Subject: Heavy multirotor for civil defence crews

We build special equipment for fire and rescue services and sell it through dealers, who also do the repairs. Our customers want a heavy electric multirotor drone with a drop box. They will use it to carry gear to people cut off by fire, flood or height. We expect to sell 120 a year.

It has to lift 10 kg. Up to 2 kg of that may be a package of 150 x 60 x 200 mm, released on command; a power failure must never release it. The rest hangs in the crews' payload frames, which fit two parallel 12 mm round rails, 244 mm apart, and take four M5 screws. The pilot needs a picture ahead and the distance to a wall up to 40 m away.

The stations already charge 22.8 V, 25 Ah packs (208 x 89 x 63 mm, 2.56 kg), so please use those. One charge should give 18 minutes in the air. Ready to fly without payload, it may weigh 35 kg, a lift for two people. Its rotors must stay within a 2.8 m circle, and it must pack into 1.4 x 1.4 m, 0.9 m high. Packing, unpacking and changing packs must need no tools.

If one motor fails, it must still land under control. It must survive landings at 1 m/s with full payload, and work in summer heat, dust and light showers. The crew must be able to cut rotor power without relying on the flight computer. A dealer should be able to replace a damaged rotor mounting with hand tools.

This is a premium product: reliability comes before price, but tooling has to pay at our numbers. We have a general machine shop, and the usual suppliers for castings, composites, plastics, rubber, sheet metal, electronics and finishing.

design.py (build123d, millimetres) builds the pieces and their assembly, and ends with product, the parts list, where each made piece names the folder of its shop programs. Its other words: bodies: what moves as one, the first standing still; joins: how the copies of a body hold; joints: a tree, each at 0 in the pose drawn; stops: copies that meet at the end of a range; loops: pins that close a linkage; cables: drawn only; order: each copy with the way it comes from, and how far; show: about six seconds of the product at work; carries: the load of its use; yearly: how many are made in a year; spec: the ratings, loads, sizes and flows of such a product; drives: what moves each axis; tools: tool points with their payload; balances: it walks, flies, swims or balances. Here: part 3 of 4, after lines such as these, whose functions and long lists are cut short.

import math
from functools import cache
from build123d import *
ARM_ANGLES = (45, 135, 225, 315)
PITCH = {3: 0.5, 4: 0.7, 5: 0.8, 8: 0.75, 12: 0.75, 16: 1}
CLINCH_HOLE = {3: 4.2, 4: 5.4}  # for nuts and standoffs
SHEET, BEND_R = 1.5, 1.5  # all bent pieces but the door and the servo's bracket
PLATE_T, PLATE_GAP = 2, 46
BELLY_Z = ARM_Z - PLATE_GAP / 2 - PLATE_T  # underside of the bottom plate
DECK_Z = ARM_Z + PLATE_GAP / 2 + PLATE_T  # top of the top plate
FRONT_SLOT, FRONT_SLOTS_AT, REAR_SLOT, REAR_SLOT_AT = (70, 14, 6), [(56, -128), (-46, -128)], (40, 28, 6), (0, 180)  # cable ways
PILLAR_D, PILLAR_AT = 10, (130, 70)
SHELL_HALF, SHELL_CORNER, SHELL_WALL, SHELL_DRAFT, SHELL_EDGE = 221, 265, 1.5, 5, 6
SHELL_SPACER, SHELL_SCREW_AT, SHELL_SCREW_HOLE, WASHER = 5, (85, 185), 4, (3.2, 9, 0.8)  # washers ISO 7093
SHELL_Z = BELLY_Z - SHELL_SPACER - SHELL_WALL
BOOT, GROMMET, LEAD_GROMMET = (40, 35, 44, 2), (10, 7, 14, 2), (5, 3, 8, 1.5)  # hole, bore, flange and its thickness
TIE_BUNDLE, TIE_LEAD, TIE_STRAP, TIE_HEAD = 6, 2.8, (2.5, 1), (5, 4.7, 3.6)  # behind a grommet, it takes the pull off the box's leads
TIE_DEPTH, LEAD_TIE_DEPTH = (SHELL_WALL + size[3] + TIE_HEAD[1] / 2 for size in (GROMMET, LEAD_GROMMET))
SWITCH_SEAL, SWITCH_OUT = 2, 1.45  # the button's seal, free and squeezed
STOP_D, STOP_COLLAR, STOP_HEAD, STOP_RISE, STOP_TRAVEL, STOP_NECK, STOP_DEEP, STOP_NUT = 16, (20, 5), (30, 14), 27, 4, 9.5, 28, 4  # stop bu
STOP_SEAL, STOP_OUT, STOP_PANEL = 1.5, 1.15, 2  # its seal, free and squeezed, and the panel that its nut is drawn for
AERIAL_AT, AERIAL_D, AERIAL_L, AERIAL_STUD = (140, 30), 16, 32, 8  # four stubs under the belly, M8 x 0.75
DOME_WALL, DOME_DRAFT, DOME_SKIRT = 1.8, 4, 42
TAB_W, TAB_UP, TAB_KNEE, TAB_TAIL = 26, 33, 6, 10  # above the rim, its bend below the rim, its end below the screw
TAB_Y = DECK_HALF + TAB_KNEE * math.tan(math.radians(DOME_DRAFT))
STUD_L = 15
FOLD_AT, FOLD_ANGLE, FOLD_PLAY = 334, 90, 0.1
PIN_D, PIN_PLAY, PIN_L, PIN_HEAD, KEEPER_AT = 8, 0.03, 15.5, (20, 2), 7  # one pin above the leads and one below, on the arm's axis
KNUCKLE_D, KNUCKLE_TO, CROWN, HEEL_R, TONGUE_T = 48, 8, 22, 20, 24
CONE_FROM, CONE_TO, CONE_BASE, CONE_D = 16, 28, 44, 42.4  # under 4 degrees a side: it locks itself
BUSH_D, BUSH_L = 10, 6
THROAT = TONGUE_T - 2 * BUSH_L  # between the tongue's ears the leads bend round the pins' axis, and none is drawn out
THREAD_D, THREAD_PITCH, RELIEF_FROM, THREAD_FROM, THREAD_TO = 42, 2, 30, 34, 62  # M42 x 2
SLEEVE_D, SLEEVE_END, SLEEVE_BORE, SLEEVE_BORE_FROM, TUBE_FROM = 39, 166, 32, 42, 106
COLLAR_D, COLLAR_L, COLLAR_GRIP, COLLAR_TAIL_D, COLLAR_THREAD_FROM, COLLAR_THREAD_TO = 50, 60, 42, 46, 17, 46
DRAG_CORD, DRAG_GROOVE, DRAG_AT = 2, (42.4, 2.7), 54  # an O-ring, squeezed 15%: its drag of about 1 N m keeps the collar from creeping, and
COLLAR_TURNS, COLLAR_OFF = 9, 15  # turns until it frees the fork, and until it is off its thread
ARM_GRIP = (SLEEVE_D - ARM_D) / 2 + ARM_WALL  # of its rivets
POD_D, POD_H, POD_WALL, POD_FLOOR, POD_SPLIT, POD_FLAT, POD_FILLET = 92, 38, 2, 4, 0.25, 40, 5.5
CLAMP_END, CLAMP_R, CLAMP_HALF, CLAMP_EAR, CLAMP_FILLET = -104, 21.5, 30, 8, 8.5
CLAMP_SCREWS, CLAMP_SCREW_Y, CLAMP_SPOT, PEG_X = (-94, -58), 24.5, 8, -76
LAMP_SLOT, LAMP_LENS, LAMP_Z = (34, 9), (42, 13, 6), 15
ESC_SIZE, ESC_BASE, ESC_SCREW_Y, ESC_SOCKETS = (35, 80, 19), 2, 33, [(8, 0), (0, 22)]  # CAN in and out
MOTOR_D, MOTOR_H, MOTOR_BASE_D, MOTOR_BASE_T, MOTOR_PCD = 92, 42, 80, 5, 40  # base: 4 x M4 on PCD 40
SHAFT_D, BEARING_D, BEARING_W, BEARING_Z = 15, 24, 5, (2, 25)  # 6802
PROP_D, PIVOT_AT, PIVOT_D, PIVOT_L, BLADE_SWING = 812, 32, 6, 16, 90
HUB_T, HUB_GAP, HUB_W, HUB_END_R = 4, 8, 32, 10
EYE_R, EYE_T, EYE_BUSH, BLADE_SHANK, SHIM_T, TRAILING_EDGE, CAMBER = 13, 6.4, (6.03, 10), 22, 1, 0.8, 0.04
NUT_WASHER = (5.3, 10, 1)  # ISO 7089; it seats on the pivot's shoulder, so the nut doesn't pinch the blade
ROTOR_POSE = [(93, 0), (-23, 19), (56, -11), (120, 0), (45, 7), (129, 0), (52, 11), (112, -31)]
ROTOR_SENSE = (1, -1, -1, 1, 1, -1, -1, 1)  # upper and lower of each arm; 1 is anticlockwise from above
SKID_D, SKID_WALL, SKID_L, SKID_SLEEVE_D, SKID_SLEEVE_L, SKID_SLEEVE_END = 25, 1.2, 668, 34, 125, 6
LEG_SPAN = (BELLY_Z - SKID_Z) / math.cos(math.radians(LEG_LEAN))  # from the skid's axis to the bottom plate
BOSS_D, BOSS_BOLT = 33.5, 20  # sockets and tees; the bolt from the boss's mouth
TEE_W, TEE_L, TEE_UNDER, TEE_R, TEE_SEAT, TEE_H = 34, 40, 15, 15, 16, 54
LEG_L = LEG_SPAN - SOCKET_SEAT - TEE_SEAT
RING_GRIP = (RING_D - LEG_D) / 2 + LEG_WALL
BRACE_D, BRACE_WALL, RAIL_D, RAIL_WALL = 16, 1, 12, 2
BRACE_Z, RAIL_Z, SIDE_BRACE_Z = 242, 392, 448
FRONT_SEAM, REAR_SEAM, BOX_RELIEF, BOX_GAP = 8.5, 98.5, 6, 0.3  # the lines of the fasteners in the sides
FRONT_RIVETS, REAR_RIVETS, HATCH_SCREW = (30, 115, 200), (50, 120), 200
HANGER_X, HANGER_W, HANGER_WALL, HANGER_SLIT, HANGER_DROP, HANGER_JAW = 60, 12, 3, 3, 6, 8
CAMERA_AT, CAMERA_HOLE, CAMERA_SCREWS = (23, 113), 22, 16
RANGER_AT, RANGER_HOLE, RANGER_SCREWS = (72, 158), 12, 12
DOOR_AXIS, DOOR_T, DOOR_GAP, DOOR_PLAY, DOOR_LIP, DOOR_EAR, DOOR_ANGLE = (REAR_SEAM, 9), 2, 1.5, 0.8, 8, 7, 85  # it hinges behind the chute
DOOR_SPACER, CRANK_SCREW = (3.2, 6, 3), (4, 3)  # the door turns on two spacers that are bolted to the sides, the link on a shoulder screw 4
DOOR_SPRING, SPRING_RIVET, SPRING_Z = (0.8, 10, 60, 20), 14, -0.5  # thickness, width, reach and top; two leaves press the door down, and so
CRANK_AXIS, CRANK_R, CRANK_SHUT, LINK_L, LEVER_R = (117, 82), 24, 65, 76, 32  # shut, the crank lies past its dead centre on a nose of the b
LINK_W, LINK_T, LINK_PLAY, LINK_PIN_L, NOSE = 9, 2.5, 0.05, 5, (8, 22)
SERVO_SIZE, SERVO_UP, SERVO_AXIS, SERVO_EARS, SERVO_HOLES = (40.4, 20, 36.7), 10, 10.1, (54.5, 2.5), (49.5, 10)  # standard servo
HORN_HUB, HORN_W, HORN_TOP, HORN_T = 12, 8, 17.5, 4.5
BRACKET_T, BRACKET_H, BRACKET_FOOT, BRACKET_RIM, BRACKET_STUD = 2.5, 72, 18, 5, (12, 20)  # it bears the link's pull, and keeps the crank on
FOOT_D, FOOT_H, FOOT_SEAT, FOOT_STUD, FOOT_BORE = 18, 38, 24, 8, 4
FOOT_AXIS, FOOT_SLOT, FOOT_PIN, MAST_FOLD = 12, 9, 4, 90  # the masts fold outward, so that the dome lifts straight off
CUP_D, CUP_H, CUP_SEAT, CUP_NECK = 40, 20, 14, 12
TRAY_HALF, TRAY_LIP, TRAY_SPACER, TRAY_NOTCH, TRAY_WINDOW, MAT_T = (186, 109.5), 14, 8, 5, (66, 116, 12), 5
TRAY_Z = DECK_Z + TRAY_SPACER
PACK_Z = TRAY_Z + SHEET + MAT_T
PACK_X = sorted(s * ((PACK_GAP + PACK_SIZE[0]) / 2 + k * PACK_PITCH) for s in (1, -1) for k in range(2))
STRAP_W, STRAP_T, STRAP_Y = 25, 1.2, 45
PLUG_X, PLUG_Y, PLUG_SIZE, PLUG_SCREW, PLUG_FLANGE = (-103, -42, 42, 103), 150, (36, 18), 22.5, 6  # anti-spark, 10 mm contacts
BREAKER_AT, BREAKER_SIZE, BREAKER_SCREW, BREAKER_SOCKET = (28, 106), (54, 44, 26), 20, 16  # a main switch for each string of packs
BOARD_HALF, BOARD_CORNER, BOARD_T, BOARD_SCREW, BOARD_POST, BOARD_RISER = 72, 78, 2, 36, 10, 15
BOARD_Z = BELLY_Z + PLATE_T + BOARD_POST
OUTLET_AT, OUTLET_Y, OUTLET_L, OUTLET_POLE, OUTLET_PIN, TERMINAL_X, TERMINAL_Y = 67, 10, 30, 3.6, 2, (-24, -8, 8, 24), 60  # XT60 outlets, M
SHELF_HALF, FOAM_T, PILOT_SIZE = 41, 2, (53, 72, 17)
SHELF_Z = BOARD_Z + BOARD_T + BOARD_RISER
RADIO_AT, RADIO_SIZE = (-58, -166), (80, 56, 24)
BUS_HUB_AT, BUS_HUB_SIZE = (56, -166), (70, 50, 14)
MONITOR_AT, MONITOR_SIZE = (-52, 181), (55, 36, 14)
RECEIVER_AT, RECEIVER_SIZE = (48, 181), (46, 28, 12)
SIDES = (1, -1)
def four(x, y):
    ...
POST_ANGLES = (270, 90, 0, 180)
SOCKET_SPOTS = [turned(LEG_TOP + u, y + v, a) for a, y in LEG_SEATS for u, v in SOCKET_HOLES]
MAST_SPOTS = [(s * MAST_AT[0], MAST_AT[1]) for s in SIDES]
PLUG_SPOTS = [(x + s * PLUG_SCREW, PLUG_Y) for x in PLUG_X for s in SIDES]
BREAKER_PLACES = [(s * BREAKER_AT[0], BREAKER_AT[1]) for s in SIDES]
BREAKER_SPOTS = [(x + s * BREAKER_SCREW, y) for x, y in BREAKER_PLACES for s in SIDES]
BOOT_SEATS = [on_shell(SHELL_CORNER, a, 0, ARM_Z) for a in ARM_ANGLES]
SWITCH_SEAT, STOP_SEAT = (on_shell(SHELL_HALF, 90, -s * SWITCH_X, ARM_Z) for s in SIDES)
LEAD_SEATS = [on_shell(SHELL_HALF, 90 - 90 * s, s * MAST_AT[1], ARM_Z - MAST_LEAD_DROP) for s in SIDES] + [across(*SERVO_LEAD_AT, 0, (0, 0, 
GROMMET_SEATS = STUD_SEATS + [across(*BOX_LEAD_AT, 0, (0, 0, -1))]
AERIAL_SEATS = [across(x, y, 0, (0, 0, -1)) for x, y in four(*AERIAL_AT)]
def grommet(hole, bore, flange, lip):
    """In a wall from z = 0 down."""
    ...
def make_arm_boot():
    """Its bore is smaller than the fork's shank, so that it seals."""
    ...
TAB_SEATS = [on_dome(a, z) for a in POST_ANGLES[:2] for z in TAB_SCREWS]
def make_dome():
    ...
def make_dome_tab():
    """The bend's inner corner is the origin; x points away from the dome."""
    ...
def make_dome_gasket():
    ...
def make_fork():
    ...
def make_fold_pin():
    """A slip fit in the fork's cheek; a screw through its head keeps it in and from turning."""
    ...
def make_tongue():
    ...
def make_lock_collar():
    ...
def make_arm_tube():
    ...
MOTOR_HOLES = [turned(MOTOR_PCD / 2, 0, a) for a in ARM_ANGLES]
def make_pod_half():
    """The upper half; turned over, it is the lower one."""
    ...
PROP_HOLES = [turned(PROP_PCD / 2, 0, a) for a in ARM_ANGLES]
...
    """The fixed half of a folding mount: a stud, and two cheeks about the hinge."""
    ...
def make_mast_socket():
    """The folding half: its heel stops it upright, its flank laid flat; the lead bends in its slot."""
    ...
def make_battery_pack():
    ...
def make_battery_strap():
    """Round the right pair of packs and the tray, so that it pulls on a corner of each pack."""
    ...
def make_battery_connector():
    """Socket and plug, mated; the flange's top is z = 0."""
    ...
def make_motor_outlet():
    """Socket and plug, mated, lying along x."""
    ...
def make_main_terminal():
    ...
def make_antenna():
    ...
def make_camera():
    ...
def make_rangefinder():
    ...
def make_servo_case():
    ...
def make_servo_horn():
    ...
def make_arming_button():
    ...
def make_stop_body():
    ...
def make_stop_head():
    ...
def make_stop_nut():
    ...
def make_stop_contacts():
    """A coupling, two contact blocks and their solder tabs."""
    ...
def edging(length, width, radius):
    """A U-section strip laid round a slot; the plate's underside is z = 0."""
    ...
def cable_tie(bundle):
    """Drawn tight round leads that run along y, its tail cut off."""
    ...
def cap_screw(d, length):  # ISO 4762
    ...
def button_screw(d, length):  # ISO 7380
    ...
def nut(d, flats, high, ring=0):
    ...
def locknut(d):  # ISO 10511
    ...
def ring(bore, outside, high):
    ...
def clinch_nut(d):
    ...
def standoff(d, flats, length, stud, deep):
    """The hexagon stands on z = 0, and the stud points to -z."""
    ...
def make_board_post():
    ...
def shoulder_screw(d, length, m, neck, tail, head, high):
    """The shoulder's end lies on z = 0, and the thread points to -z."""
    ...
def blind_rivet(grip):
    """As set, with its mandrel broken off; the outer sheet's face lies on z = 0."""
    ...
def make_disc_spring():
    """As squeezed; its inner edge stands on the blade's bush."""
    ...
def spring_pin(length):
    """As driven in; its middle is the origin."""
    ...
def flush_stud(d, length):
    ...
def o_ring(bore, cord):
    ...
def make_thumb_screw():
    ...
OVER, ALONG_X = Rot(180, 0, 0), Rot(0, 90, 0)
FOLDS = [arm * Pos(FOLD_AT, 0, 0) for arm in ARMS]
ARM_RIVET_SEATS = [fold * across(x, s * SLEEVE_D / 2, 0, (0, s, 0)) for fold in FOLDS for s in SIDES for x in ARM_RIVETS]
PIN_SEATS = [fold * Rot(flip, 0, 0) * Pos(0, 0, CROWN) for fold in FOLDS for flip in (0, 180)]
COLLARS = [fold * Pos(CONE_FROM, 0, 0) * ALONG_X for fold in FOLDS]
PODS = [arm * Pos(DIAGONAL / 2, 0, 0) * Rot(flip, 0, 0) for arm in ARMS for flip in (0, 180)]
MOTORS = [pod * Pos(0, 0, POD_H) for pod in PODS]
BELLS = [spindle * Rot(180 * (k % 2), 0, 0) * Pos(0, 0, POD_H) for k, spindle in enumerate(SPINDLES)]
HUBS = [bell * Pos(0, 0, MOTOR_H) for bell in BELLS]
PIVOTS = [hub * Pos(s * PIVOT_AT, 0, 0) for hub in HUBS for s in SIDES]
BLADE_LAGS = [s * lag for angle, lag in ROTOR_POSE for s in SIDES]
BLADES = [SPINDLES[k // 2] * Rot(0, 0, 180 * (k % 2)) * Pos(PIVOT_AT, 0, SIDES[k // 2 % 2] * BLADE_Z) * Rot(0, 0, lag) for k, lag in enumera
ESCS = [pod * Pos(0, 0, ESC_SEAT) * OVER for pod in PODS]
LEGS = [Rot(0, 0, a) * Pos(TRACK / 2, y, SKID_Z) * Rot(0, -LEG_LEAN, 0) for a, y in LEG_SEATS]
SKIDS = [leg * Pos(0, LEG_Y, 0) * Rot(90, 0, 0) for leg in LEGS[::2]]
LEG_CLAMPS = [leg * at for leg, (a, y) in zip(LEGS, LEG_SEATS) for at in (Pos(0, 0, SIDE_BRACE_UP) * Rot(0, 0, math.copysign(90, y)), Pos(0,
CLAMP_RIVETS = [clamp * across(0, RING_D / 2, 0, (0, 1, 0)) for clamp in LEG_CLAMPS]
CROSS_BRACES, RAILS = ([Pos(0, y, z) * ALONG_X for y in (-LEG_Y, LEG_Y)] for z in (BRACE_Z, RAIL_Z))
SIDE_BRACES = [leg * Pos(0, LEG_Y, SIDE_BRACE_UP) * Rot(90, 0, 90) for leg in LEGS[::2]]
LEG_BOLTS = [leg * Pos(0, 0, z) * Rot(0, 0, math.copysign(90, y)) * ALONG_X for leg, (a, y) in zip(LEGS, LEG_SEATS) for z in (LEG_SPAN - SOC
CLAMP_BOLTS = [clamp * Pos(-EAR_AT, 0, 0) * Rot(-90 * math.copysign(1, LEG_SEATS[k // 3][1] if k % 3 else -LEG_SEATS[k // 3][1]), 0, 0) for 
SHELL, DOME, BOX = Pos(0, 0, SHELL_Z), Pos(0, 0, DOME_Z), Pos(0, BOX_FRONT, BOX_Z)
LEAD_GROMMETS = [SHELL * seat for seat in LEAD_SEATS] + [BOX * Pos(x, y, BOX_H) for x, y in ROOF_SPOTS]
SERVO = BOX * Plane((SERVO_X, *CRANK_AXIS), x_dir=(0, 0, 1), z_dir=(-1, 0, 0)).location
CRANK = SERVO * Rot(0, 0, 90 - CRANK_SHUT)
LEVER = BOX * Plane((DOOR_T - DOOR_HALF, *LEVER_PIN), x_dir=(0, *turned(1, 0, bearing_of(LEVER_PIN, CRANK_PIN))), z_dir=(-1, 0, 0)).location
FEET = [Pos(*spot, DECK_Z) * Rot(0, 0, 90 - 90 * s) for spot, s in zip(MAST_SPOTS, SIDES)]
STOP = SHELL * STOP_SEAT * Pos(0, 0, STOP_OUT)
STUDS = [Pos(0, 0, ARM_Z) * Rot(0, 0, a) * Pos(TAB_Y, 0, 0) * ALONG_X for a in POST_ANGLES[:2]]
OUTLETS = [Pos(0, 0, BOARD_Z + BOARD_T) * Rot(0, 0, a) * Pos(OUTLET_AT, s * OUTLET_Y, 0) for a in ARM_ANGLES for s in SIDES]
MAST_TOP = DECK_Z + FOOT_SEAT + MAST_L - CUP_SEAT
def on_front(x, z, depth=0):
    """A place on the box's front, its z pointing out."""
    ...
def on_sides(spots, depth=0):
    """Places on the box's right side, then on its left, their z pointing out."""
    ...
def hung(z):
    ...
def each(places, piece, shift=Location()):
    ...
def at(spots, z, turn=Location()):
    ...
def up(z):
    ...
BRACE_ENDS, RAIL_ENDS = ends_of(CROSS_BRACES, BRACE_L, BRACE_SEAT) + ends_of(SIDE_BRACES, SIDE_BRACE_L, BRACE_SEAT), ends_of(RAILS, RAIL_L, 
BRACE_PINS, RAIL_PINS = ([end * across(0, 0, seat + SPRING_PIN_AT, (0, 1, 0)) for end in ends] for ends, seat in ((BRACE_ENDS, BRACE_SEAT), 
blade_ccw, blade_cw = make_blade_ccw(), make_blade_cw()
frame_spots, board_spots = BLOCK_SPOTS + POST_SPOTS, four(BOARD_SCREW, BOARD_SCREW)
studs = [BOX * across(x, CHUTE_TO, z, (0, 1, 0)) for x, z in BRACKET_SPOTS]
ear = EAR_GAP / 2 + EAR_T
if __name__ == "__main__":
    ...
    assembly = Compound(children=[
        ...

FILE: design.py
        *each(at(four(*SHELL_SCREW_AT), BELLY_Z - SHELL_SPACER), ring(3.2, 6, SHELL_SPACER)),  # Shell spacer
        *each(at(four(*SHELL_SCREW_AT), SHELL_Z, OVER), ring(*WASHER)),  # Shell washer
        *each(at(four(*SHELL_SCREW_AT), SHELL_Z, OVER), button_screw(3, 12), up(WASHER[2])),  # Shell screw
        *each([SHELL * seat for seat in BOOT_SEATS], make_arm_boot()),  # Arm boot
        *each([SHELL * seat for seat in GROMMET_SEATS], grommet(*GROMMET)),  # Grommet
        SHELL * GROMMET_SEATS[2] * up(-TIE_DEPTH) * Rot(90, 0, 0) * cable_tie(TIE_BUNDLE),  # Cable tie-1
        *each(LEAD_GROMMETS, grommet(*LEAD_GROMMET)),  # Lead grommet
        *each(LEAD_GROMMETS[2:], cable_tie(TIE_LEAD), up(-LEAD_TIE_DEPTH) * Rot(90, 0, 0)),  # Lead tie
        *each(at(FRONT_SLOTS_AT, DECK_Z - PLATE_T), edging(*FRONT_SLOT)),  # Front edging
        Pos(*REAR_SLOT_AT, DECK_Z - PLATE_T) * edging(*REAR_SLOT),  # Rear edging-1
        SHELL * SWITCH_SEAT * up(SWITCH_OUT) * make_arming_button(),  # Arming button-1
        SHELL * SWITCH_SEAT * ring(12, 15, SWITCH_SEAL),  # Button seal-1
        SHELL * SWITCH_SEAT * up(-SHELL_WALL) * OVER * nut(12, 14, 2),  # Button nut-1
        STOP * make_stop_body(),  # Stop body-1
        STOP * make_stop_head(),  # Stop head-1
        SHELL * STOP_SEAT * ring(STOP_D, STOP_COLLAR[0], STOP_SEAL),  # Stop seal-1
        SHELL * STOP_SEAT * up(STOP_PANEL - SHELL_WALL) * make_stop_nut(),  # Stop nut-1
        STOP * make_stop_contacts(),  # Stop contacts-1
        *each([SHELL * seat for seat in AERIAL_SEATS], make_link_aerial()),  # Link aerial
        *each([SHELL * seat for seat in AERIAL_SEATS], nut(8, 13, 4), up(-SHELL_WALL) * OVER),  # Aerial nut

        up(DECK_Z) * make_dome_gasket(),  # Dome gasket-1
        DOME * make_dome(),  # Dome-1
        *each([DOME * Rot(0, 0, a) for a in POST_ANGLES[:2]], make_dome_tab(), Pos(TAB_Y, 0, -TAB_KNEE)),  # Dome tab
        *each([DOME * seat for seat in TAB_SEATS], button_screw(3, 10), up(SHEET)),  # Tab screw
        *each([DOME * seat for seat in TAB_SEATS], ring(*WASHER), up(-DOME_WALL) * OVER),  # Tab washer
        *each([DOME * seat for seat in TAB_SEATS], locknut(3), up(-DOME_WALL - WASHER[2]) * OVER),  # Tab nut
        *each(STUDS, standoff(4, 7, STUD_L, 8, 8), up(-STUD_L)),  # Dome stud
        *each(STUDS, make_thumb_screw(), up(SHEET)),  # Thumb screw

        *each(FOLDS, make_fork()),  # Fork
        *each(PIN_SEATS, make_fold_pin()),  # Fold pin
        *each(PIN_SEATS, button_screw(3, 8), Pos(KEEPER_AT, 0, PIN_HEAD[1])),  # Keeper screw
        *each(FOLDS, make_tongue()),  # Tongue
        *each(PIN_SEATS, ring(PIN_D, BUSH_D, BUSH_L), up(THROAT / 2 - CROWN)),  # Fold bush
        *each(COLLARS, make_lock_collar()),  # Lock collar
        *each(COLLARS, o_ring(SLEEVE_D, DRAG_CORD), up(DRAG_AT)),  # Collar ring
        *each(FOLDS, make_arm_tube(), Pos(TUBE_FROM, 0, 0) * ALONG_X),  # Arm tube
        *each(ARM_RIVET_SEATS, blind_rivet(ARM_GRIP)),  # Arm rivet
        *each(PODS, make_pod_half()),  # Pod half
        *each([pod * Pos(x, CLAMP_SCREW_Y, CLAMP_EAR) for pod in PODS for x in CLAMP_SCREWS], cap_screw(4, 16)),  # Pod screw
        *each(PODS, button_screw(4, 6), Pos(PEG_X, 0, CLAMP_R)),  # Pod peg
        *each(PODS, make_navigation_lamp(), Plane.YZ.location * Pos(0, LAMP_Z, POD_FLAT)),  # Navigation lamp
        *each(ESCS, make_speed_controller()),  # Speed controller
        *each([esc * Pos(0, s * ESC_SCREW_Y, ESC_BASE) for esc in ESCS for s in SIDES], cap_screw(3, 8)),  # Controller screw
        *each(MOTORS, make_motor_base()),  # Motor base
        *each(MOTORS, make_motor_stator()),  # Motor stator
        *each([motor * up(z) for motor in MOTORS for z in BEARING_Z], make_motor_bearing()),  # Motor bearing
        *each(BELLS, make_motor_bell()),  # Motor bell
        *each(BELLS, make_motor_magnets()),  # Motor magnets
        *each([motor * Pos(x, y, -POD_FLOOR) * OVER for motor in MOTORS for x, y in MOTOR_HOLES], cap_screw(4, 10)),  # Motor screw

        *each(HUBS, make_hub()),  # Hub
        *each(HUBS, make_hub_plate(), up(HUB_T + HUB_GAP)),  # Hub plate
        *each([hub * Pos(x, y, 2 * HUB_T + HUB_GAP) for hub in HUBS for x, y in PROP_HOLES], cap_screw(4, 25)),  # Hub screw
        *each(PIVOTS, shoulder_screw(PIVOT_D, PIVOT_L, 5, 2.4, 9.5, 10, 4.5), up(PIVOT_L) * OVER),  # Blade bolt
        *each(PIVOTS, ring(6.4, 18, SHIM_T), up(HUB_T)),  # Blade washer
        *each(PIVOTS, make_disc_spring(), up(HUB_T + SHIM_T + EYE_T)),  # Disc spring
        *each(PIVOTS, ring(*NUT_WASHER), up(PIVOT_L)),  # Nut washer
        *each(PIVOTS, locknut(5), up(PIVOT_L + NUT_WASHER[2])),  # Blade nut
        *[place * blade_ccw for k, place in enumerate(BLADES) if ROTOR_SENSE[k // 2] > 0],  # Blade CCW
        *[place * blade_cw for k, place in enumerate(BLADES) if ROTOR_SENSE[k // 2] < 0],  # Blade CW
        *each(BLADES, ring(*EYE_BUSH, EYE_T), up(-EYE_T / 2)),  # Blade bush

        *each(LEGS, make_leg_socket(), up(LEG_SPAN)),  # Leg socket
        *each(at(SOCKET_SPOTS, BELLY_Z + PLATE_T), cap_screw(5, 12)),  # Socket screw
        *each(LEGS, make_leg(), up(TEE_SEAT)),  # Leg
        *each(LEGS, make_skid_tee()),  # Skid tee
        *each(LEG_BOLTS, cap_screw(4, 40), up(BOSS_D / 2)),  # Leg bolt
        *each(LEG_BOLTS, locknut(4), OVER * up(BOSS_D / 2)),  # Leg nut
        *each(SKIDS, make_skid(), up(-SKID_L / 2)),  # Skid
        *each(LEGS, cap_screw(4, 40), ALONG_X * up(TEE_W / 2)),  # Skid bolt
        *each(LEGS, locknut(4), ALONG_X * OVER * up(TEE_W / 2)),  # Skid nut
        *each([skid * Rot(flip, 0, 0) for skid in SKIDS for flip in (0, 180)], make_skid_sleeve(), up(SKID_L / 2)),  # Skid sleeve
        *each(LEG_CLAMPS, make_leg_clamp()),  # Leg clamp
        *each(CLAMP_RIVETS, blind_rivet(RING_GRIP)),  # Clamp rivet
        *each(CLAMP_BOLTS, cap_screw(4, 20), up(ear)),  # Clamp bolt
        *each(CLAMP_BOLTS, locknut(4), OVER * up(ear)),  # Clamp nut
        *each(CROSS_BRACES, make_cross_brace(), up(-BRACE_L / 2)),  # Cross brace
        *each(SIDE_BRACES, make_side_brace(), up(-SIDE_BRACE_L / 2)),  # Side brace
        *each(RAILS, make_payload_rail(), up(-RAIL_L / 2)),  # Payload rail
        *each(BRACE_ENDS, make_brace_end()),  # Brace end
        *each(RAIL_ENDS, make_rail_end()),  # Rail end
        *each(BRACE_PINS, spring_pin(BRACE_D)),  # Brace pin
        *each(RAIL_PINS, spring_pin(RAIL_D)),  # Rail pin

        BOX * make_box_shell(),  # Box shell-1
        BOX * make_box_partition(),  # Box partition-1
        BOX * make_box_back(),  # Box back-1
        *each(on_sides(BOX_RIVETS), blind_rivet(2 * SHEET)),  # Box rivet
        *each([BOX * Pos(0, FRONT_SEAM, 0) * Rot(0, 0, a) for a in (0, 180)], make_door_spring()),  # Door spring
        *each(on_sides([(FRONT_SEAM, SPRING_RIVET)]), blind_rivet(2 * SHEET + DOOR_SPRING[0])),  # Spring rivet
        BOX * make_box_hatch(),  # Box hatch-1
        *each(on_sides([(REAR_SEAM, HATCH_SCREW)], 2 * SHEET), clinch_nut(4), OVER),  # Hatch nut
        *each(on_sides([(REAR_SEAM, HATCH_SCREW)]), make_thumb_screw()),  # Hatch screw
        *each([on_front(*spot, SHEET) for spot in HANGER_SPOTS], clinch_nut(4), OVER),  # Box nut
        *each(hung(BRACE_Z), make_brace_hanger()),  # Brace hanger
        *each(hung(RAIL_Z), make_rail_hanger()),  # Rail hanger
        *each([on_front(*spot, -HANGER_REACH - HANGER_JAW) for spot in HANGER_SPOTS], button_screw(4, 30)),  # Hanger screw
        on_front(*CAMERA_AT, SHEET) * make_camera(),  # Camera-1
        on_front(*RANGER_AT, SHEET) * make_rangefinder(),  # Rangefinder-1
        *each([on_front(*spot) for spot in CAMERA_SPOTS], button_screw(3, 8)),  # Camera screw
        BOX * Pos(*BRACKET_AT) * make_servo_bracket(),  # Servo bracket-1
        *each(studs, flush_stud(3, 10)),  # Bracket stud
        *each(studs, locknut(3), up(SHEET + BRACKET_T)),  # Bracket nut
        SERVO * make_servo_case(),  # Servo case-1
        CRANK * make_servo_horn(),  # Servo horn-1
        *each([SERVO * Pos(*spot) for spot in SERVO_SPOTS], button_screw(3, 10), up(-BRACKET_T) * OVER),  # Servo screw
        *each([SERVO * Pos(*spot) for spot in SERVO_SPOTS], locknut(3), up(SERVO_EARS[1])),  # Servo nut
        BOX * make_box_door(),  # Box door-1
        *each(on_sides([DOOR_AXIS]), ring(*DOOR_SPACER)),  # Door spacer
        *each(on_sides([DOOR_AXIS]), ring(*WASHER), up(DOOR_SPACER[2])),  # Door washer
        *each(on_sides([DOOR_AXIS]), button_screw(3, 12), up(DOOR_SPACER[2] + WASHER[2])),  # Door pivot
        *each(on_sides([DOOR_AXIS], 2 * SHEET), locknut(3), OVER),  # Door nut
        LEVER * ring(3, CLINCH_HOLE[3], LINK_PIN_L),  # Link pin-1
        LEVER * up((DOOR_T + LINK_PIN_L - LINK_T) / 2) * make_door_link(),  # Door link-1
        LEVER * up(LINK_PIN_L) * button_screw(3, 4),  # Link screw-1
        CRANK * Pos(CRANK_R, 0, HORN_TOP) * shoulder_screw(*CRANK_SCREW, 3, 1.5, 7, 7, 3),  # Crank pin-1

        *each(FEET, make_mast_foot()),  # Mast foot
        *each(FEET, make_mast_socket()),  # Mast socket
        *each(at(MAST_SPOTS, DECK_Z - PLATE_T, OVER * Rot(0, 0, 30)), nut(8, 13, 4)),  # Mast nut
        *each(at(MAST_SPOTS, DECK_Z + FOOT_SEAT), make_mast()),  # Mast
        *each(at(MAST_SPOTS, MAST_TOP), make_antenna_seat()),  # Antenna seat
        *each(at(MAST_SPOTS, MAST_TOP + CUP_H), make_antenna()),  # Antenna

        *each(at(board_spots, BELLY_Z + PLATE_T), make_board_post()),  # Board post
        *each(at(board_spots, BELLY_Z, OVER), button_screw(3, 6)),  # Post screw
        *each(at(BREAKER_PLACES, BELLY_Z + PLATE_T), make_main_switch()),  # Main switch
        *each(at(BREAKER_SPOTS, BELLY_Z, OVER), button_screw(3, 6)),  # Switch screw
        up(BOARD_Z) * make_distribution_board(),  # Distribution board-1
        *each(OUTLETS, make_motor_outlet()),  # Motor outlet

        *each(at([(x, TERMINAL_Y) for x in TERMINAL_X], BOARD_Z + BOARD_T), make_main_terminal()),  # Main terminal
        *each(at(board_spots, BOARD_Z + BOARD_T), standoff(3, 5.5, BOARD_RISER, 6, 6)),  # Tray post
        up(SHELF_Z) * make_controller_tray(),  # Controller tray-1
        *each(at(board_spots, SHELF_Z + SHEET), button_screw(3, 6)),  # Shelf screw
        up(SHELF_Z + SHEET) * make_controller_pad(),  # Controller pad-1
        up(SHELF_Z + SHEET + FOAM_T) * make_flight_controller(),  # Flight controller-1
        Pos(*RADIO_AT, DECK_Z) * make_video_radio(),  # Video radio-1
        Pos(*BUS_HUB_AT, DECK_Z) * make_bus_hub(),  # Bus hub-1
        Pos(*MONITOR_AT, DECK_Z) * make_power_module(),  # Power module-1
        *each([Pos(*RECEIVER_AT, DECK_Z + k * RECEIVER_SIZE[2]) for k in range(2)], make_receiver()),  # Receiver
        *each(at([(x, PLUG_Y) for x in PLUG_X], DECK_Z - PLATE_T), make_battery_connector()),  # Battery connector
        *each(at(PLUG_SPOTS, DECK_Z), button_screw(3, 8)),  # Connector screw
        *each(at(four(*PILLAR_AT), DECK_Z), ring(4.3, 8, TRAY_SPACER)),  # Tray spacer
        up(TRAY_Z) * make_battery_tray(),  # Battery tray-1
        *each(at(four(*PILLAR_AT), TRAY_Z + SHEET), button_screw(4, 20)),  # Tray screw
        up(TRAY_Z + SHEET) * make_battery_mat(),  # Battery mat-1
        up(PACK_Z) * make_battery_buffer(),  # Battery buffer-1
        *each(at([(x, 0) for x in PACK_X], PACK_Z), make_battery_pack()),  # Battery pack
        *each([Pos(0, s * STRAP_Y, TRAY_Z) * Rot(0, 0, a) for a in (180, 0) for s in SIDES], make_battery_strap()),  # Battery strap
    ])

# ======== Product
ANODISED = "black anodised"
MOTOR = "brushless outrunner motor 8318, 100 KV, 12 to 14 cells, 60 A, 14.5 kgf"
SERVO_UNIT = "digital servo 5 V, 2.2 N m, 180 deg, with a 24 mm aluminium arm tapped M3, and eyelets"
BLADE_SET = "folding propeller blades 32 x 11, carbon laminate on foam, with bonded steel bushes, in pairs matched to 0.1 g and balanced, 4,200 rpm"
MAST_MOUNT = "folding mast mount for 8 mm tube, hollow M8 stud, torque hinge 1 N m with a detent upright"
STOP_UNIT = "emergency stop button 16 mm, 30 mm head, twist release, 2 NC"
UPWARD, DOWNWARD = [0, 0, 1], [0, 0, -1]


def made(name, material, finish=ANODISED, **more):
    return {name: {"folder": name.lower().replace(" ", "_"), "material": material, "finish": finish, **more}}


def unit(name, bought, material, finish, grams, **more):
    return {name: {"bought": bought, "material": material, "finish": finish, "grams": grams, **more}}


def thread(d, start, end, male=False, x=0, y=0):
    return {"male": male, "d": d, "pitch": PITCH[d], "from": [x, y, start], "to": [x, y, end]}


def some(name, first, last=None):
    """Copies by number; with one number, from 1 to it."""
    return [f"{name}-{n}" for n in (range(1, first + 1) if last is None else range(first, last + 1))]


def share(name, k, count=1):
    """The copies that belong to the k-th arm, pod, rotor or leg, which has so many of them."""
    return some(name, k * count + 1, (k + 1) * count)


def point(place, x=0, y=0, z=0):
    return [round(v, 3) for v in (place * Pos(x, y, z)).position]


def way(place, x=0, y=0, z=0):
    return [round(v, 6) for v in ((place * Pos(x, y, z)).position - place.position).normalized()]


def put(copies, direction, travel):
    return {"put": [copies] if isinstance(copies, str) else copies, "from": direction, "travel": travel}


def group(name, first, *steps):
    return {"group": name, "steps": [{"put": [first] if isinstance(first, str) else first}, *steps]}


def blade_copy(k):
    sense = ROTOR_SENSE[k // 2]
    return f"Blade {'CCW' if sense > 0 else 'CW'}-{sum(ROTOR_SENSE[j // 2] == sense for j in range(k + 1))}"


ROTOR_NAMES = [f"{level} rotor {arm}" for arm in range(1, 5) for level in ("upper", "lower")]
BLADE_NAMES = [f"{rotor.replace('rotor', 'blade')}{letter}" for rotor in ROTOR_NAMES for letter in "ab"]

pieces = {}
for entry in [
    made("Bottom plate", "aluminium 7075-T6"), made("Top plate", "aluminium 7075-T6"), made("Root block", "aluminium 6061-T6"), made("Side post", "aluminium 6061-T6"), made("Pillar", "aluminium 6061-T6"),
    made("Lower shell", "ASA", "black plastic"), made("Dome", "ABS", "#b9e528 paint"), made("Dome tab", "aluminium 5052-H32"), made("Dome gasket", "foam", "black foam"), made("Arm boot", "rubber EPDM", "black rubber"),
    made("Fork", "aluminium 7075-T6"), made("Arm tube", "aluminium 7075-T6"), made("Pod half", "aluminium 6061-T6"), made("Fold pin", "stainless steel 420", "stainless steel"), made("Door spring", "stainless steel 301", "stainless steel"),
    made("Tongue", "aluminium 7075-T6", threads=[{"male": True, "d": THREAD_D, "pitch": THREAD_PITCH, "from": [THREAD_FROM, 0, 0], "to": [THREAD_TO, 0, 0]}]),
    made("Lock collar", "aluminium 6061-T6", threads=[{"male": False, "d": THREAD_D, "pitch": THREAD_PITCH, "from": [0, 0, COLLAR_THREAD_FROM], "to": [0, 0, COLLAR_THREAD_TO]}]),
    made("Hub", "aluminium 7075-T6"), made("Hub plate", "aluminium 7075-T6"), made("Door link", "phosphor bronze", "bronze"),
    *[made(name, "aluminium 6061-T6") for name in ("Leg socket", "Skid tee", "Leg clamp", "Brace end", "Rail end", "Cross brace", "Side brace", "Brace hanger", "Rail hanger", "Antenna seat")],
    *[made(name, "aluminium 7075-T6") for name in ("Leg", "Skid", "Payload rail", "Mast")], made("Skid sleeve", "rubber EPDM", "black rubber"),
    *[made(name, "aluminium 5052-H32") for name in ("Box shell", "Box partition", "Box back", "Box hatch", "Box door", "Servo bracket", "Battery tray", "Controller tray")],
    *[made(name, "foam", "black foam") for name in ("Battery mat", "Battery buffer", "Controller pad")], made("Distribution board", "FR4", "green"),

    unit("Motor base", MOTOR, "aluminium 7075", ANODISED, 75, threads=[thread(4, 0, MOTOR_BASE_T + 1, False, x, y) for x, y in MOTOR_HOLES]),
    unit("Motor stator", MOTOR, "copper on silicon steel", "copper", 300),
    unit("Motor bearing", MOTOR, "stainless steel", "stainless steel", 7),
    unit("Motor bell", MOTOR, "aluminium and steel", ANODISED, 170, threads=[thread(4, MOTOR_H, MOTOR_H - 9.6, False, x, y) for x, y in PROP_HOLES]),
    unit("Motor magnets", MOTOR, "neodymium magnet", "nickel", 61),
    *[unit(name, BLADE_SET, "carbon laminate", "black plastic", 62) for name in ("Blade CCW", "Blade CW")], unit("Blade bush", BLADE_SET, "hardened stainless steel", "stainless steel", 2.5),
    unit("Speed controller", "brushless speed controller 80 A, 12 to 14 cells, potted and sealed to IP67, cooled through its base, two CAN sockets", "aluminium", ANODISED, 100),
    unit("Navigation lamp", "LED navigation lamp 12 V 1 W, potted, with leads", "PC", "white plastic", 6),
    unit("Flight controller", "flight controller 5 V 3 W with two supply inputs, two receiver inputs, gyros, accelerometers and barometer, cased", "aluminium", "grey anodised", 90),
    unit("Video radio", "video and data radio 2.4 and 5.8 GHz, 12 V 10 W, with fan and two aerial sockets", "aluminium", ANODISED, 120),
    unit("Bus hub", "CAN hub board with 12 ports, 5 V 2 W, cased", "ABS", "black plastic", 45),
    unit("Power module", "power module, two inputs of 12 to 14 cells, 5 V 3 A out, with a monitor of current, cell voltages and thermistors, cased", "aluminium", ANODISED, 45),
    unit("Receiver", "remote control receiver 2.4 GHz, 5 V, with two aerial sockets, a port to a twin receiver and a latching switched output", "ABS", "black plastic", 18),
    unit("Link aerial", "panel stub aerial 2.4 and 5.8 GHz, sealed, M8 x 0.75, with a coaxial lead and plug", "ASA", "black plastic", 8, threads=[thread(8, 0, -AERIAL_STUD, True)]),
    unit("Main switch", "solid-state battery switch 60 V 200 A, 400 A for 10 s, with precharge, current sensor, 150 A fuse, a fused 1 A standby output and a 5 V 0.2 A output", "aluminium", ANODISED, 110,
         threads=[thread(3, 0, 6, False, s * BREAKER_SCREW, 0) for s in SIDES]),
    unit("Stop body", STOP_UNIT, "pa6", "black plastic", 5, threads=[thread(STOP_D, -STOP_NECK, -0.5, True)]), unit("Stop head", STOP_UNIT, "pa6", "red plastic", 6),
    unit("Stop nut", STOP_UNIT, "pa6", "grey plastic", 1.5, threads=[thread(STOP_D, 0.1 - STOP_PANEL - STOP_NUT, -STOP_PANEL)]), unit("Stop contacts", STOP_UNIT, "pa6", "grey plastic", 5),
    unit("Mast foot", MAST_MOUNT, "aluminium", ANODISED, 9, threads=[thread(8, -FOOT_STUD, FOOT_THREAD_TO, True)]), unit("Mast socket", MAST_MOUNT, "aluminium", ANODISED, 8),
    unit("Antenna", "satellite receiver with compass, 5 V 0.5 W, 60 mm puck", "ASA", "black plastic", 40),
    unit("Camera", "board camera 1080p, 12 V 2 W, cased", "aluminium", "light grey anodised", 35, threads=[thread(3, 0, -8, False, s * CAMERA_SCREWS, 0) for s in SIDES]),
    unit("Rangefinder", "laser rangefinder 50 m, 5 V 1 W", "ABS", "grey plastic", 12, threads=[thread(3, 0, -8, False, 0, s * RANGER_SCREWS) for s in SIDES]),
    unit("Servo case", SERVO_UNIT, "pa6, glass-filled", "black plastic", 62),
    unit("Servo horn", SERVO_UNIT, "aluminium", "aluminium", 4, threads=[thread(3, HORN_TOP, HORN_TOP - HORN_T, False, CRANK_R, 0)]),
    unit("Battery pack", "lithium polymer battery pack 6S 22.8 V 25 Ah 10C, shrink-wrapped, with balance lead and thermistor", "pouch cells in a PET sleeve", "dark grey plastic", 2560),
    unit("Battery strap", "hook-and-loop webbing strap 25 mm", "fabric", "black fabric", 13),
    unit("Battery connector", "anti-spark panel connector with its plug, 10 mm contacts, 180 A, 300 A for 30 s", "PA6", "black plastic", 55, threads=[thread(3, 0, -PLUG_FLANGE, False, s * PLUG_SCREW, 0) for s in SIDES]),
    unit("Motor outlet", "XT60PW board connector with its plug, 60 A", "PA6", "yellow plastic", 8),
    unit("Main terminal", "press-fit board terminal M6, 25 pins, with lug and screw, 250 A", "brass", "tin", 18),
    unit("Arming button", "panel push button 12 mm, momentary, IP67", "stainless steel", "stainless steel", 8, threads=[thread(12, 0, -16, True)]),
    unit("Button seal", "flat seal 12 x 15 x 2", "rubber EPDM", "black rubber", 0.1), unit("Stop seal", "flat seal 16 x 20 x 1.5", "rubber EPDM", "black rubber", 0.2),
    unit("Button nut", "panel nut M12 x 0.75", "brass", "nickel", 1, threads=[thread(12, 0, 2)]),
    unit("Grommet", "rubber grommet for a 10 mm hole, 10 x 7, 1.5 mm panel", "rubber EPDM", "black rubber", 0.7, flexible=True),
    unit("Lead grommet", "rubber grommet for a 5 mm hole, 5 x 3, 1.5 mm panel", "rubber EPDM", "black rubber", 0.2, flexible=True),
    *[unit(name, "cable tie 2.5 x 100, nylon, 80 N", "pa66", "black plastic", 0.3, flexible=True) for name in ("Cable tie", "Lead tie")],
    unit("Front edging", "edge strip for 2 mm sheet, cut to 158 mm", "rubber EPDM", "black rubber", 1.5, flexible=True),
    unit("Rear edging", "edge strip for 2 mm sheet, cut to 126 mm", "rubber EPDM", "black rubber", 1.2, flexible=True),
    *[unit(name, "large washer ISO7093 M3, 9 x 0.8", "steel", "blackened steel", 0.35) for name in ("Shell washer", "Tab washer", "Door washer")],
    unit("Fold bush", "wrapped composite bush 8 x 10 x 6", "mild steel strip with sintered bronze and PTFE lining", "tin-plated steel", 1.3),
    unit("Blade bolt", "shoulder screw 6 x 16, M5, ISO 7379, 12.9", "alloy steel 12.9", "blackened steel", 7.3, threads=[thread(5, -2.4, -9.5, True)]),
    unit("Crank pin", "shoulder screw 4 x 3, M3, 12.9", "alloy steel 12.9", "blackened steel", 1.4, threads=[thread(3, -1.5, -7, True)]),
    unit("Blade washer", "ptfe washer M6, 6.4 x 18 x 1", "PTFE", "white plastic", 0.5),
    unit("Disc spring", "disc spring DIN 2093 B, 12.5 x 6.2 x 0.5, 293 N, stainless", "stainless spring steel", "bright steel", 0.36, flexible=True),
    *[unit(name, f"slotted spring pin ISO 8752 2.5 x {length}, heavy duty, 4.38 kN", "spring steel", "blackened steel", grams, flexible=True) for name, length, grams in (("Brace pin", BRACE_D, 0.37), ("Rail pin", RAIL_D, 0.27))],
    *[unit(name, "blind rivet ISO 15977 3.2 x 8, aluminium", "aluminium AlMg3.5", finish, 0.4, set=True) for name, finish in (("Arm rivet", "aluminium"), ("Clamp rivet", ANODISED), ("Spring rivet", ANODISED))],
    unit("Box rivet", "blind rivet ISO 15977 3.2 x 6, aluminium", "aluminium AlMg3.5", ANODISED, 0.35, set=True),
    unit("Dome stud", "male-female hexagon standoff M4 x 15 + 8, 7 across flats, brass", "brass", "brass", 5.4, threads=[thread(4, -1.05, -8, True), thread(4, STUD_L, STUD_L - 8)]),
    *[unit(name, "knurled thumb screw M4 x 8, low, head 16 x 3.5, with a locking patch", "stainless steel 303", "blackened steel", 6, threads=[thread(4, 0, -8, True)]) for name in ("Thumb screw", "Hatch screw")],
    {"Collar ring": {"bought": "ORING 39x2", "material": "rubber NBR", "finish": "black rubber"}},
    unit("Board post", "hexagon standoff M3 x 10, female-female, 5.5 across flats, brass", "brass", "brass", 1.8, threads=[thread(3, 0, BOARD_POST)]),
    unit("Tray post", "male-female hexagon standoff M3 x 15 + 6, 5.5 across flats, brass", "brass", "brass", 3.2, threads=[thread(3, -0.75, -6, True), thread(3, BOARD_RISER, BOARD_RISER - 6)]),
    unit("Shell spacer", "round spacer M3 x 5, bore 3.2, outside 6, nylon", "PA6", "black plastic", 0.1),
    unit("Door spacer", "round spacer M3 x 3, bore 3.2, outside 6, stainless", "stainless steel 303", "stainless steel", 0.5),
    unit("Tray spacer", "aluminium round spacer M4 x 8, plain, outside 8", "aluminium", "aluminium", 0.8),
]:
    pieces |= entry
# Screws in tapped metal, and the nuts of masts and aerials, are set with medium thread locker; through bolts have locknuts.
for standard, names in {
    "ISO7380 M3x4": ["Link screw"], "ISO7380 M3x6": ["Post screw", "Shelf screw", "Switch screw"], "ISO7380 M3x8": ["Camera screw", "Connector screw", "Keeper screw"],
    "ISO7380 M3x10": ["Servo screw", "Tab screw"], "ISO7380 M3x12": ["Shell screw", "Door pivot"],
    "ISO7380 M4x6": ["Pod peg"], "ISO7380 M4x10": ["Lower frame screw", "Upper frame screw"], "ISO7380 M4x20": ["Tray screw"], "ISO7380 M4x30": ["Hanger screw"],
    "ISO4762 M3x8": ["Controller screw"], "ISO4762 M4x10": ["Motor screw"], "ISO4762 M4x12": ["Root screw"], "ISO4762 M4x16": ["Pod screw"], "ISO4762 M4x20": ["Clamp bolt"], "ISO4762 M4x25": ["Hub screw"],
    "ISO4762 M4x35": ["Pinch screw"], "ISO4762 M4x40": ["Leg bolt", "Skid bolt"], "ISO4762 M5x12": ["Socket screw"],
    "ISO10511 M3": ["Tab nut", "Servo nut", "Door nut", "Bracket nut"], "ISO10511 M4": ["Leg nut", "Skid nut", "Clamp nut"], "ISO7040 M5": ["Blade nut"], "ISO4035 M8x0.75": ["Mast nut", "Aerial nut"],
    "ISO7089 M5": ["Nut washer"], "CLINCH M3": ["Shell nut"], "CLINCH M4": ["Box nut", "Hatch nut"], "STUD M3x10": ["Bracket stud"], "STANDOFF M3x5": ["Link pin"], "ISO2338 5x12": ["Root dowel"],
}.items():
    pieces |= {name: {"bought": standard, "finish": "blackened steel"} for name in names}

# ---- Bodies, joints and drives
bodies, joints, stops, drives = {"frame": ["Bottom plate-1"]}, [], [], []
STOWED = {}  # rotors across their arms, blades laid back along them
for k, rotor in enumerate(ROTOR_NAMES):
    turn = (ARM_ANGLES[k // 2] + 90 - ROTOR_POSE[k][0] + 90) % 180 - 90
    lead = round(math.sin(math.radians(ROTOR_POSE[k][0] + turn - ARM_ANGLES[k // 2])))
    STOWED |= {rotor: turn} | {BLADE_NAMES[2 * k + j]: lead * s * (BLADE_SWING - 3) - BLADE_LAGS[2 * k + j] for j, s in enumerate(SIDES)}
for k, fold in enumerate(FOLDS):
    arm, collar = f"arm {k + 1}", f"collar {k + 1}"
    bodies[arm] = [copy for name, count in (("Tongue", 1), ("Fold bush", 2), ("Arm tube", 1), ("Arm rivet", 4), ("Pod half", 2), ("Pod screw", 4), ("Pod peg", 2), ("Navigation lamp", 2), ("Speed controller", 2),
                                            ("Controller screw", 4), ("Motor base", 2), ("Motor stator", 2), ("Motor bearing", 4), ("Motor screw", 8)) for copy in share(name, k, count)]
    bodies[collar] = share("Lock collar", k) + share("Collar ring", k)
    joints.append({"name": f"fold {k + 1}", "type": "hinge", "on": "frame", "moves": arm, "at": point(fold), "axis": UPWARD, "range": [0, FOLD_ANGLE],
                   "after": {collar: 360 * COLLAR_TURNS} | STOWED, "holds_by": [f"Lock collar-{k + 1}", f"Fork-{k + 1}"]})  # run home, the collar locks it spread and folded
    joints.append({"name": collar, "type": "screw", "on": arm, "moves": collar, "at": point(fold, CONE_FROM), "axis": way(fold, 1), "pitch": THREAD_PITCH, "range": [0, 360 * COLLAR_OFF],
                   "comes_out": True})  # off its thread it stays on the sleeve, before the rivets' heads
    stops += [{"joint": f"fold {k + 1}", "at": end, "between": [f"Tongue-{k + 1}", f"Fork-{k + 1}"]} for end in (0, FOLD_ANGLE)]
    stops.append({"joint": collar, "at": 0, "between": [f"Lock collar-{k + 1}", f"Fork-{k + 1}"]})
for k, rotor in enumerate(ROTOR_NAMES):
    bodies[rotor] = [copy for name, count in (("Motor bell", 1), ("Motor magnets", 1), ("Hub", 1), ("Hub plate", 1), ("Hub screw", 4), ("Blade bolt", 2), ("Blade washer", 2), ("Disc spring", 2), ("Nut washer", 2), ("Blade nut", 2))
                     for copy in share(name, k, count)]
    joints.append({"name": rotor, "type": "hinge", "on": f"arm {k // 2 + 1}", "moves": rotor, "at": point(HUBS[k]), "axis": UPWARD})
    drives.append({"joint": rotor, "by": [f"Motor base-{k + 1}", f"Motor bell-{k + 1}"], "rated": 2.5, "peak": 5, "speed": 3900 * 6})  # 0.095 N m/A at 26 and 55 A; 3,900 rpm
for k, name in enumerate(BLADE_NAMES):
    bodies[name], swing = [blade_copy(k), f"Blade bush-{k + 1}"], [s * BLADE_SWING - BLADE_LAGS[k] for s in (-1, 1)]
    joints.append({"name": name, "type": "hinge", "on": ROTOR_NAMES[k // 2], "moves": name, "at": point(BLADES[k]), "axis": UPWARD, "range": swing, "holds_by": [f"Disc spring-{k + 1}", f"Blade bush-{k + 1}"]})
    stops += [{"joint": name, "at": end, "between": [blade_copy(k), f"Hub-{k // 2 + 1}"]} for end in swing]
for k, foot in enumerate(FEET):
    mast, pair = f"mast {k + 1}", share("Mast socket", k) + share("Mast foot", k)
    bodies[mast] = [f"{name}-{k + 1}" for name in ("Mast socket", "Mast", "Antenna seat", "Antenna")]
    joints.append({"name": mast, "type": "hinge", "on": "frame", "moves": mast, "at": point(foot, z=FOOT_AXIS), "axis": way(foot, 0, 1), "range": [0, MAST_FOLD], "holds_by": pair})
    stops += [{"joint": mast, "at": end, "between": pair} for end in (0, MAST_FOLD)]
bodies |= {"crank": ["Servo horn-1", "Crank pin-1"], "link": ["Door link-1"], "door": ["Box door-1", "Link pin-1", "Link screw-1"], "stop": ["Stop head-1"]}
joints += [{"name": "crank", "type": "hinge", "on": "frame", "moves": "crank", "at": point(CRANK, z=HORN_TOP), "axis": [-1, 0, 0], "range": [0, round(CRANK_TRAVEL)]},
           {"name": "link", "type": "hinge", "on": "crank", "moves": "link", "at": point(CRANK, CRANK_R, 0, HORN_TOP), "axis": [1, 0, 0]},
           {"name": "door", "type": "hinge", "on": "frame", "moves": "door", "at": point(BOX, 0, *DOOR_AXIS), "axis": [1, 0, 0]},
           {"name": "stop", "type": "slide", "on": "frame", "moves": "stop", "at": point(STOP, z=STOP_RISE), "axis": way(STOP, z=-1), "range": [0, STOP_TRAVEL], "holds_by": ["Stop head-1", "Stop body-1"]}]
stops.append({"joint": "crank", "at": 0, "between": ["Servo horn-1", "Box shell-1"]})
loops = [{"between": ["link", "door"], "at": point(LEVER, z=LINK_PIN_L - LINK_T / 2), "axis": [1, 0, 0]}]
# 2 kg in the middle of the door pull 36 N on the link, 110 N at full thrust, and press the crank onto its stop; to lift it over the centre asks 0.15 and 0.45 N m, and the door springs add 0.15.
drives.append({"joint": "crank", "by": ["Servo case-1", "Servo horn-1"], "rated": 0.7, "peak": 2.2, "speed": 300})

joins = [[copy, sheet, "press"] for name, count, sheet in (("Shell nut", 4, "Bottom plate-1"), ("Box nut", 4, "Box shell-1"), ("Hatch nut", 2, "Box hatch-1"), ("Bracket stud", 2, "Box back-1"), ("Link pin", 1, "Box door-1"))
         for copy in some(name, count)]
joins += [[copy, "Top plate-1", "glue"] for copy in ("Dome gasket-1", "Video radio-1", "Bus hub-1", "Power module-1", "Receiver-1")]  # these, the foams and the antennas by adhesive tape
joins += [["Receiver-2", "Receiver-1", "glue"], ["Controller pad-1", "Controller tray-1", "glue"], ["Flight controller-1", "Controller pad-1", "glue"], ["Battery mat-1", "Battery tray-1", "glue"], ["Battery buffer-1", "Battery tray-1", "glue"]]
joins += [[copy, "Distribution board-1", "solder"] for copy in some("Motor outlet", 8)] + [[copy, "Distribution board-1", "press"] for copy in some("Main terminal", 4)]
joins += [[strap, copy, "tie"] for k in range(2) for strap in share("Battery strap", k, 2) for copy in ("Battery tray-1", *share("Battery pack", k, 2))]  # pulled tight and shut by hook and loop
for k in range(4):
    n = k + 1
    joins += [[f"Root block-{n}", f"Fork-{n}", "clamp"], *[[pin, f"Root block-{n}", "press"] for pin in share("Root dowel", k, 2)]]
    joins += [[f"Arm tube-{n}", f"Tongue-{n}", "glue"], *[[bush, f"Tongue-{n}", "press"] for bush in share("Fold bush", k, 2)]]
    joins += [[half, f"Arm tube-{n}", "clamp"] for half in share("Pod half", k, 2)] + [[clamp, f"Leg-{n}", "glue"] for clamp in share("Leg clamp", k, 3)]
    joins += [[f"Leg-{n}", f"Leg socket-{n}", "glue"], [f"Leg-{n}", f"Skid tee-{n}", "glue"], [f"Skid tee-{n}", f"Skid-{k // 2 + 1}", "glue"], [f"Skid sleeve-{n}", f"Skid-{k // 2 + 1}", "press"]]
    joins += [[f"Brace end-{n}", f"Cross brace-{k // 2 + 1}", "glue"], [f"Brace end-{n + 4}", f"Side brace-{k // 2 + 1}", "glue"], [f"Rail end-{n}", f"Payload rail-{k // 2 + 1}", "glue"]]
    joins += [[f"Brace pin-{j}", f"Brace end-{j}", "press"] for j in (n, n + 4)] + [[f"Rail pin-{n}", f"Rail end-{n}", "press"]]
for n in (1, 2):
    joins += [[f"Mast-{n}", f"Mast socket-{n}", "glue"], [f"Antenna seat-{n}", f"Mast-{n}", "glue"], [f"Antenna-{n}", f"Antenna seat-{n}", "glue"]]
    joins += [[f"Brace hanger-{n}", "Cross brace-1", "clamp"], [f"Rail hanger-{n}", "Payload rail-1", "clamp"]]
joins += [[f"Navigation lamp-{n}", f"Pod half-{n}", "glue"] for n in range(1, 9)]

# ---- Order of assembly
order = [
    *[group(f"block {k + 1}", f"Root block-{k + 1}", *[put(pin, [0, 0, s], 15) for pin, s in zip(share("Root dowel", k, 2), SIDES)]) for k in range(4)],
    {"put": ["Bottom plate-1"]}, put(some("Shell nut", 4), UPWARD, 10), *[put(f"@block {k + 1}", UPWARD, 20) for k in range(4)],
    put(some("Side post", 4) + some("Pillar", 4) + some("Board post", 4) + some("Main switch", 2), UPWARD, 20), put(some("Lower frame screw", 24) + some("Post screw", 4) + some("Switch screw", 4), DOWNWARD, 20),
    group("board", "Distribution board-1", put(some("Motor outlet", 8) + some("Main terminal", 4), UPWARD, 15)), put("@board", UPWARD, 50),
    put(some("Tray post", 4), UPWARD, 40), put("Controller tray-1", UPWARD, 30), put(some("Shelf screw", 4), UPWARD, 30), put("Controller pad-1", UPWARD, 30), put("Flight controller-1", UPWARD, 30),
    group("shell", "Lower shell-1", *[put(f"Arm boot-{k + 1}", way(seat, z=1), 15) for k, seat in enumerate(BOOT_SEATS)], *[put(f"Grommet-{k + 1}", way(seat, z=1), 15) for k, seat in enumerate(GROMMET_SEATS)],
          *[put(f"Lead grommet-{k + 1}", way(seat, z=1), 15) for k, seat in enumerate(LEAD_SEATS)], put(some("Link aerial", 4), DOWNWARD, 15), put(some("Aerial nut", 4), UPWARD, 15)),
    put(some("Shell spacer", 4), DOWNWARD, 10), put("@shell", DOWNWARD, 70), put(some("Shell washer", 4), DOWNWARD, 10), put(some("Shell screw", 4), DOWNWARD, 20),
    put("Button seal-1", way(SWITCH_SEAT, z=1), 10), put("Arming button-1", way(SWITCH_SEAT, z=1), 25), put("Button nut-1", way(SWITCH_SEAT, z=-1), 25),
    put("Stop seal-1", way(STOP, z=1), 10), put(["Stop body-1", "Stop head-1"], way(STOP, z=1), 15), *[put(copy, way(STOP, z=-1), 20) for copy in ("Stop nut-1", "Stop contacts-1")],
    *[put(f"Dome stud-{k + 1}", way(stud, z=1), 30) for k, stud in enumerate(STUDS)],
    *[put(f"Leg socket-{k + 1}", way(leg, z=-1), 30) for k, leg in enumerate(LEGS)], put(some("Socket screw", 12), UPWARD, 60),
    group("deck", "Top plate-1", put(some("Battery connector", 4), DOWNWARD, 35), put(some("Connector screw", 8), UPWARD, 35),
          *[put(share("Mast foot", k) + share("Mast socket", k), UPWARD, 20) for k in range(2)], put(some("Mast nut", 2), DOWNWARD, 15), put([*some("Front edging", 2), "Rear edging-1"], UPWARD, 10)),
    put("@deck", UPWARD, 30), put(some("Upper frame screw", 20), UPWARD, 20),
]
for k, leg in enumerate(LEGS):
    order += [put(f"Leg-{k + 1}", way(leg, z=-1), 50), put(f"Leg bolt-{2 * k + 1}", way(LEG_BOLTS[2 * k], z=1), 50), put(f"Leg nut-{2 * k + 1}", way(LEG_BOLTS[2 * k], z=-1), 15)]
    order += [step for j in range(3 * k, 3 * k + 3) for step in (put(f"Leg clamp-{j + 1}", way(leg, z=-1), LEG_L), put(f"Clamp rivet-{j + 1}", way(CLAMP_RIVETS[j], z=1), 15))]
for k, (skid, leg) in enumerate(zip(SKIDS, LEGS[::2])):
    order += [group(f"skid {k + 1}", f"Skid-{k + 1}", *[put(f"{name}-{2 * k + j + 1}", way(skid, z=s), travel) for name, travel in (("Skid tee", 250), ("Skid sleeve", 130)) for j, s in enumerate(SIDES)],
                    put(share("Skid bolt", k, 2), way(leg, 1), 55), put(share("Skid nut", k, 2), way(leg, -1), 15)), put(f"@skid {k + 1}", way(leg, z=-1), 50)]
    order += [step for j in (4 * k + 1, 4 * k + 3) for step in (put(f"Leg bolt-{j + 1}", way(LEG_BOLTS[j], z=1), 50), put(f"Leg nut-{j + 1}", way(LEG_BOLTS[j], z=-1), 15))]
for name, tubes, end, first, hanger_name in (("Side brace", SIDE_BRACES, "Brace", 5, None), ("Payload rail", RAILS, "Rail", 1, "Rail hanger"), ("Cross brace", CROSS_BRACES, "Brace", 1, "Brace hanger")):
    for k, place in enumerate(tubes):
        hangers = [put(f"{hanger_name}-{j + 1}", [s, 0, 0], 220) for j, s in enumerate(SIDES)] if hanger_name and k == 0 else []
        order += [group(f"{name.lower()} {k + 1}", f"{name}-{k + 1}", *hangers, *[put(f"{end} end-{first + 2 * k + j}", way(place, z=-s), 30) for j, s in enumerate(SIDES)],
                        put(some(f"{end} pin", first + 2 * k, first + 2 * k + 1), way(place, 0, 1), 25)),
                  put(f"@{name.lower()} {k + 1}", DOWNWARD if hanger_name else way(LEGS[2 * k], z=-1), 30)]
order += [step for k, bolt in enumerate(CLAMP_BOLTS) for step in (put(f"Clamp bolt-{k + 1}", way(bolt, z=1), 30), put(f"Clamp nut-{k + 1}", way(bolt, z=-1), 15))]
FORWARD, REARWARD, LEFT, RIGHT = [0, -1, 0], [0, 1, 0], [-1, 0, 0], [1, 0, 0]
order += [
    group("partition", "Box partition-1", put(some("Lead grommet", 4, 5), UPWARD, 10)),
    group("back", "Box back-1", put(some("Bracket stud", 2), FORWARD, 15), put("Servo bracket-1", REARWARD, 15), put(some("Bracket nut", 2), REARWARD, 15), put(["Servo case-1", "Servo horn-1"], LEFT, 45),
          put(some("Servo screw", 4), RIGHT, 30), {"put": some("Servo nut", 4), "path": [[-6.3, 0, 0], [0, 30, 0]]}),
    group("door", "Box door-1", put("Link pin-1", RIGHT, 10)), group("hatch", "Box hatch-1", put("Hatch nut-1", LEFT, 10), put("Hatch nut-2", RIGHT, 10)),
    group("box", "Box shell-1", put(some("Box nut", 4) + ["Camera-1", "Rangefinder-1"], REARWARD, 110), put(some("Camera screw", 4), FORWARD, 15), put("@partition", REARWARD, 110), put("@back", REARWARD, 40),
          put(some("Door spring", 2), DOWNWARD, 30), *[put(f"Spring rivet-{k + 1}", out, 20) for k, out in enumerate((RIGHT, LEFT))],
          put("@door", DOWNWARD, 55),
          *[step for k, (out, back) in enumerate(((RIGHT, LEFT), (LEFT, RIGHT))) for step in (put(share("Box rivet", k, len(BOX_RIVETS)) + share("Door spacer", k), out, 20),
                                                                                              *[put(share(name, k), out, 20) for name in ("Door washer", "Door pivot")], put(share("Door nut", k), back, 15))],
          put("Door link-1", LEFT, 15), put(["Link screw-1", "Crank pin-1"], LEFT, 20)),
    put("@box", REARWARD, 60), put(some("Hanger screw", 4), FORWARD, 50), {"put": ["Cable tie-1", *some("Lead tie", 3)], "in_place": "tied"},
    put("@hatch", REARWARD, 90), put("Hatch screw-1", RIGHT, 15), put("Hatch screw-2", LEFT, 15),
]
for k, pod in enumerate(PODS):
    motor = [copy for name, count in (("Motor base", 1), ("Motor stator", 1), ("Motor bearing", 2), ("Motor bell", 1), ("Motor magnets", 1)) for copy in share(name, k, count)]
    order.append(group(f"pod {k + 1}", f"Pod half-{k + 1}", put(motor, way(pod, z=1), 20), put(share("Motor screw", k, 4), way(pod, z=-1), 45), put(f"Speed controller-{k + 1}", way(pod, z=-1), 40),
                       put(share("Controller screw", k, 2), way(pod, z=-1), 40), put(f"Navigation lamp-{k + 1}", way(pod, 1), 15)))
for k, fold in enumerate(FOLDS):
    n, out = k + 1, way(fold, 1)
    order += [group(f"collar {n}", f"Lock collar-{n}", put(f"Collar ring-{n}", out, 15)),
              group(f"arm {n}", f"Tongue-{n}", *[put(bush, [0, 0, s], 25) for bush, s in zip(share("Fold bush", k, 2), SIDES)], put(f"Fork-{n}", way(fold, -1), 60),
                    *[put(f"{name}-{2 * k + j + 1}", [0, 0, s], 25) for name in ("Fold pin", "Keeper screw") for j, s in enumerate(SIDES)],
                    put(f"@collar {n}", out, 160), put(f"Arm tube-{n}", out, 70), *[put(share("Arm rivet", 2 * k + j, 2), way(fold, 0, s), 15) for j, s in enumerate(SIDES)],
                    *[put(f"@pod {2 * k + j + 1}", [0, 0, s], 30) for j, s in enumerate(SIDES)],
                    *[put(share("Pod screw", 2 * k + j, 2) + share("Pod peg", 2 * k + j), [0, 0, s], 35) for j, s in enumerate(SIDES)]),
              put(f"@arm {n}", out, 75), put(share("Root screw", k) + share("Pinch screw", k, 2), UPWARD, 45)]
order += [
    put(["Dome gasket-1", "Video radio-1", "Bus hub-1", "Power module-1", "Receiver-1", *some("Tray spacer", 4)], UPWARD, 40), put("Receiver-2", UPWARD, 40), put("Battery tray-1", UPWARD, 30), put(some("Tray screw", 4), UPWARD, 35),
    put("Battery mat-1", UPWARD, 30), put("Battery buffer-1", UPWARD, 30), put(some("Battery pack", 4), UPWARD, 30), {"put": some("Battery strap", 4), "in_place": "tied"},
    group("dome", "Dome-1", *[step for k, stud in enumerate(STUDS) for step in (put(f"Dome tab-{k + 1}", way(stud, z=1), 15), put(share("Tab screw", k, 2), way(TAB_SEATS[2 * k], z=1), 15),
                                                                                *[put(share(name, k, 2), way(TAB_SEATS[2 * k], z=-1), 15) for name in ("Tab washer", "Tab nut")])]),
    put("@dome", UPWARD, 125), *[put(f"Thumb screw-{k + 1}", way(stud, z=1), 15) for k, stud in enumerate(STUDS)],
    put(some("Mast", 2), UPWARD, 30), put(some("Antenna seat", 2), UPWARD, 25), put(some("Antenna", 2), UPWARD, 15),
]
for k, hub in enumerate(HUBS):
    away = way(hub, z=1)
    order += [group(f"propeller {k + 1}", f"Hub-{k + 1}", put(share("Blade bolt", k, 2), way(hub, z=-1), 30), put(share("Blade washer", k, 2), away, 25),
                    *[put([blade_copy(j), f"Blade bush-{j + 1}"], away, 25) for j in (2 * k, 2 * k + 1)],
                    put(share("Disc spring", k, 2), away, 20), put(f"Hub plate-{k + 1}", away, 20), put(share("Nut washer", k, 2), away, 15), put(share("Blade nut", k, 2), away, 15)),
              put(f"@propeller {k + 1}", away, 20), put(share("Hub screw", k, 4), away, 35)]
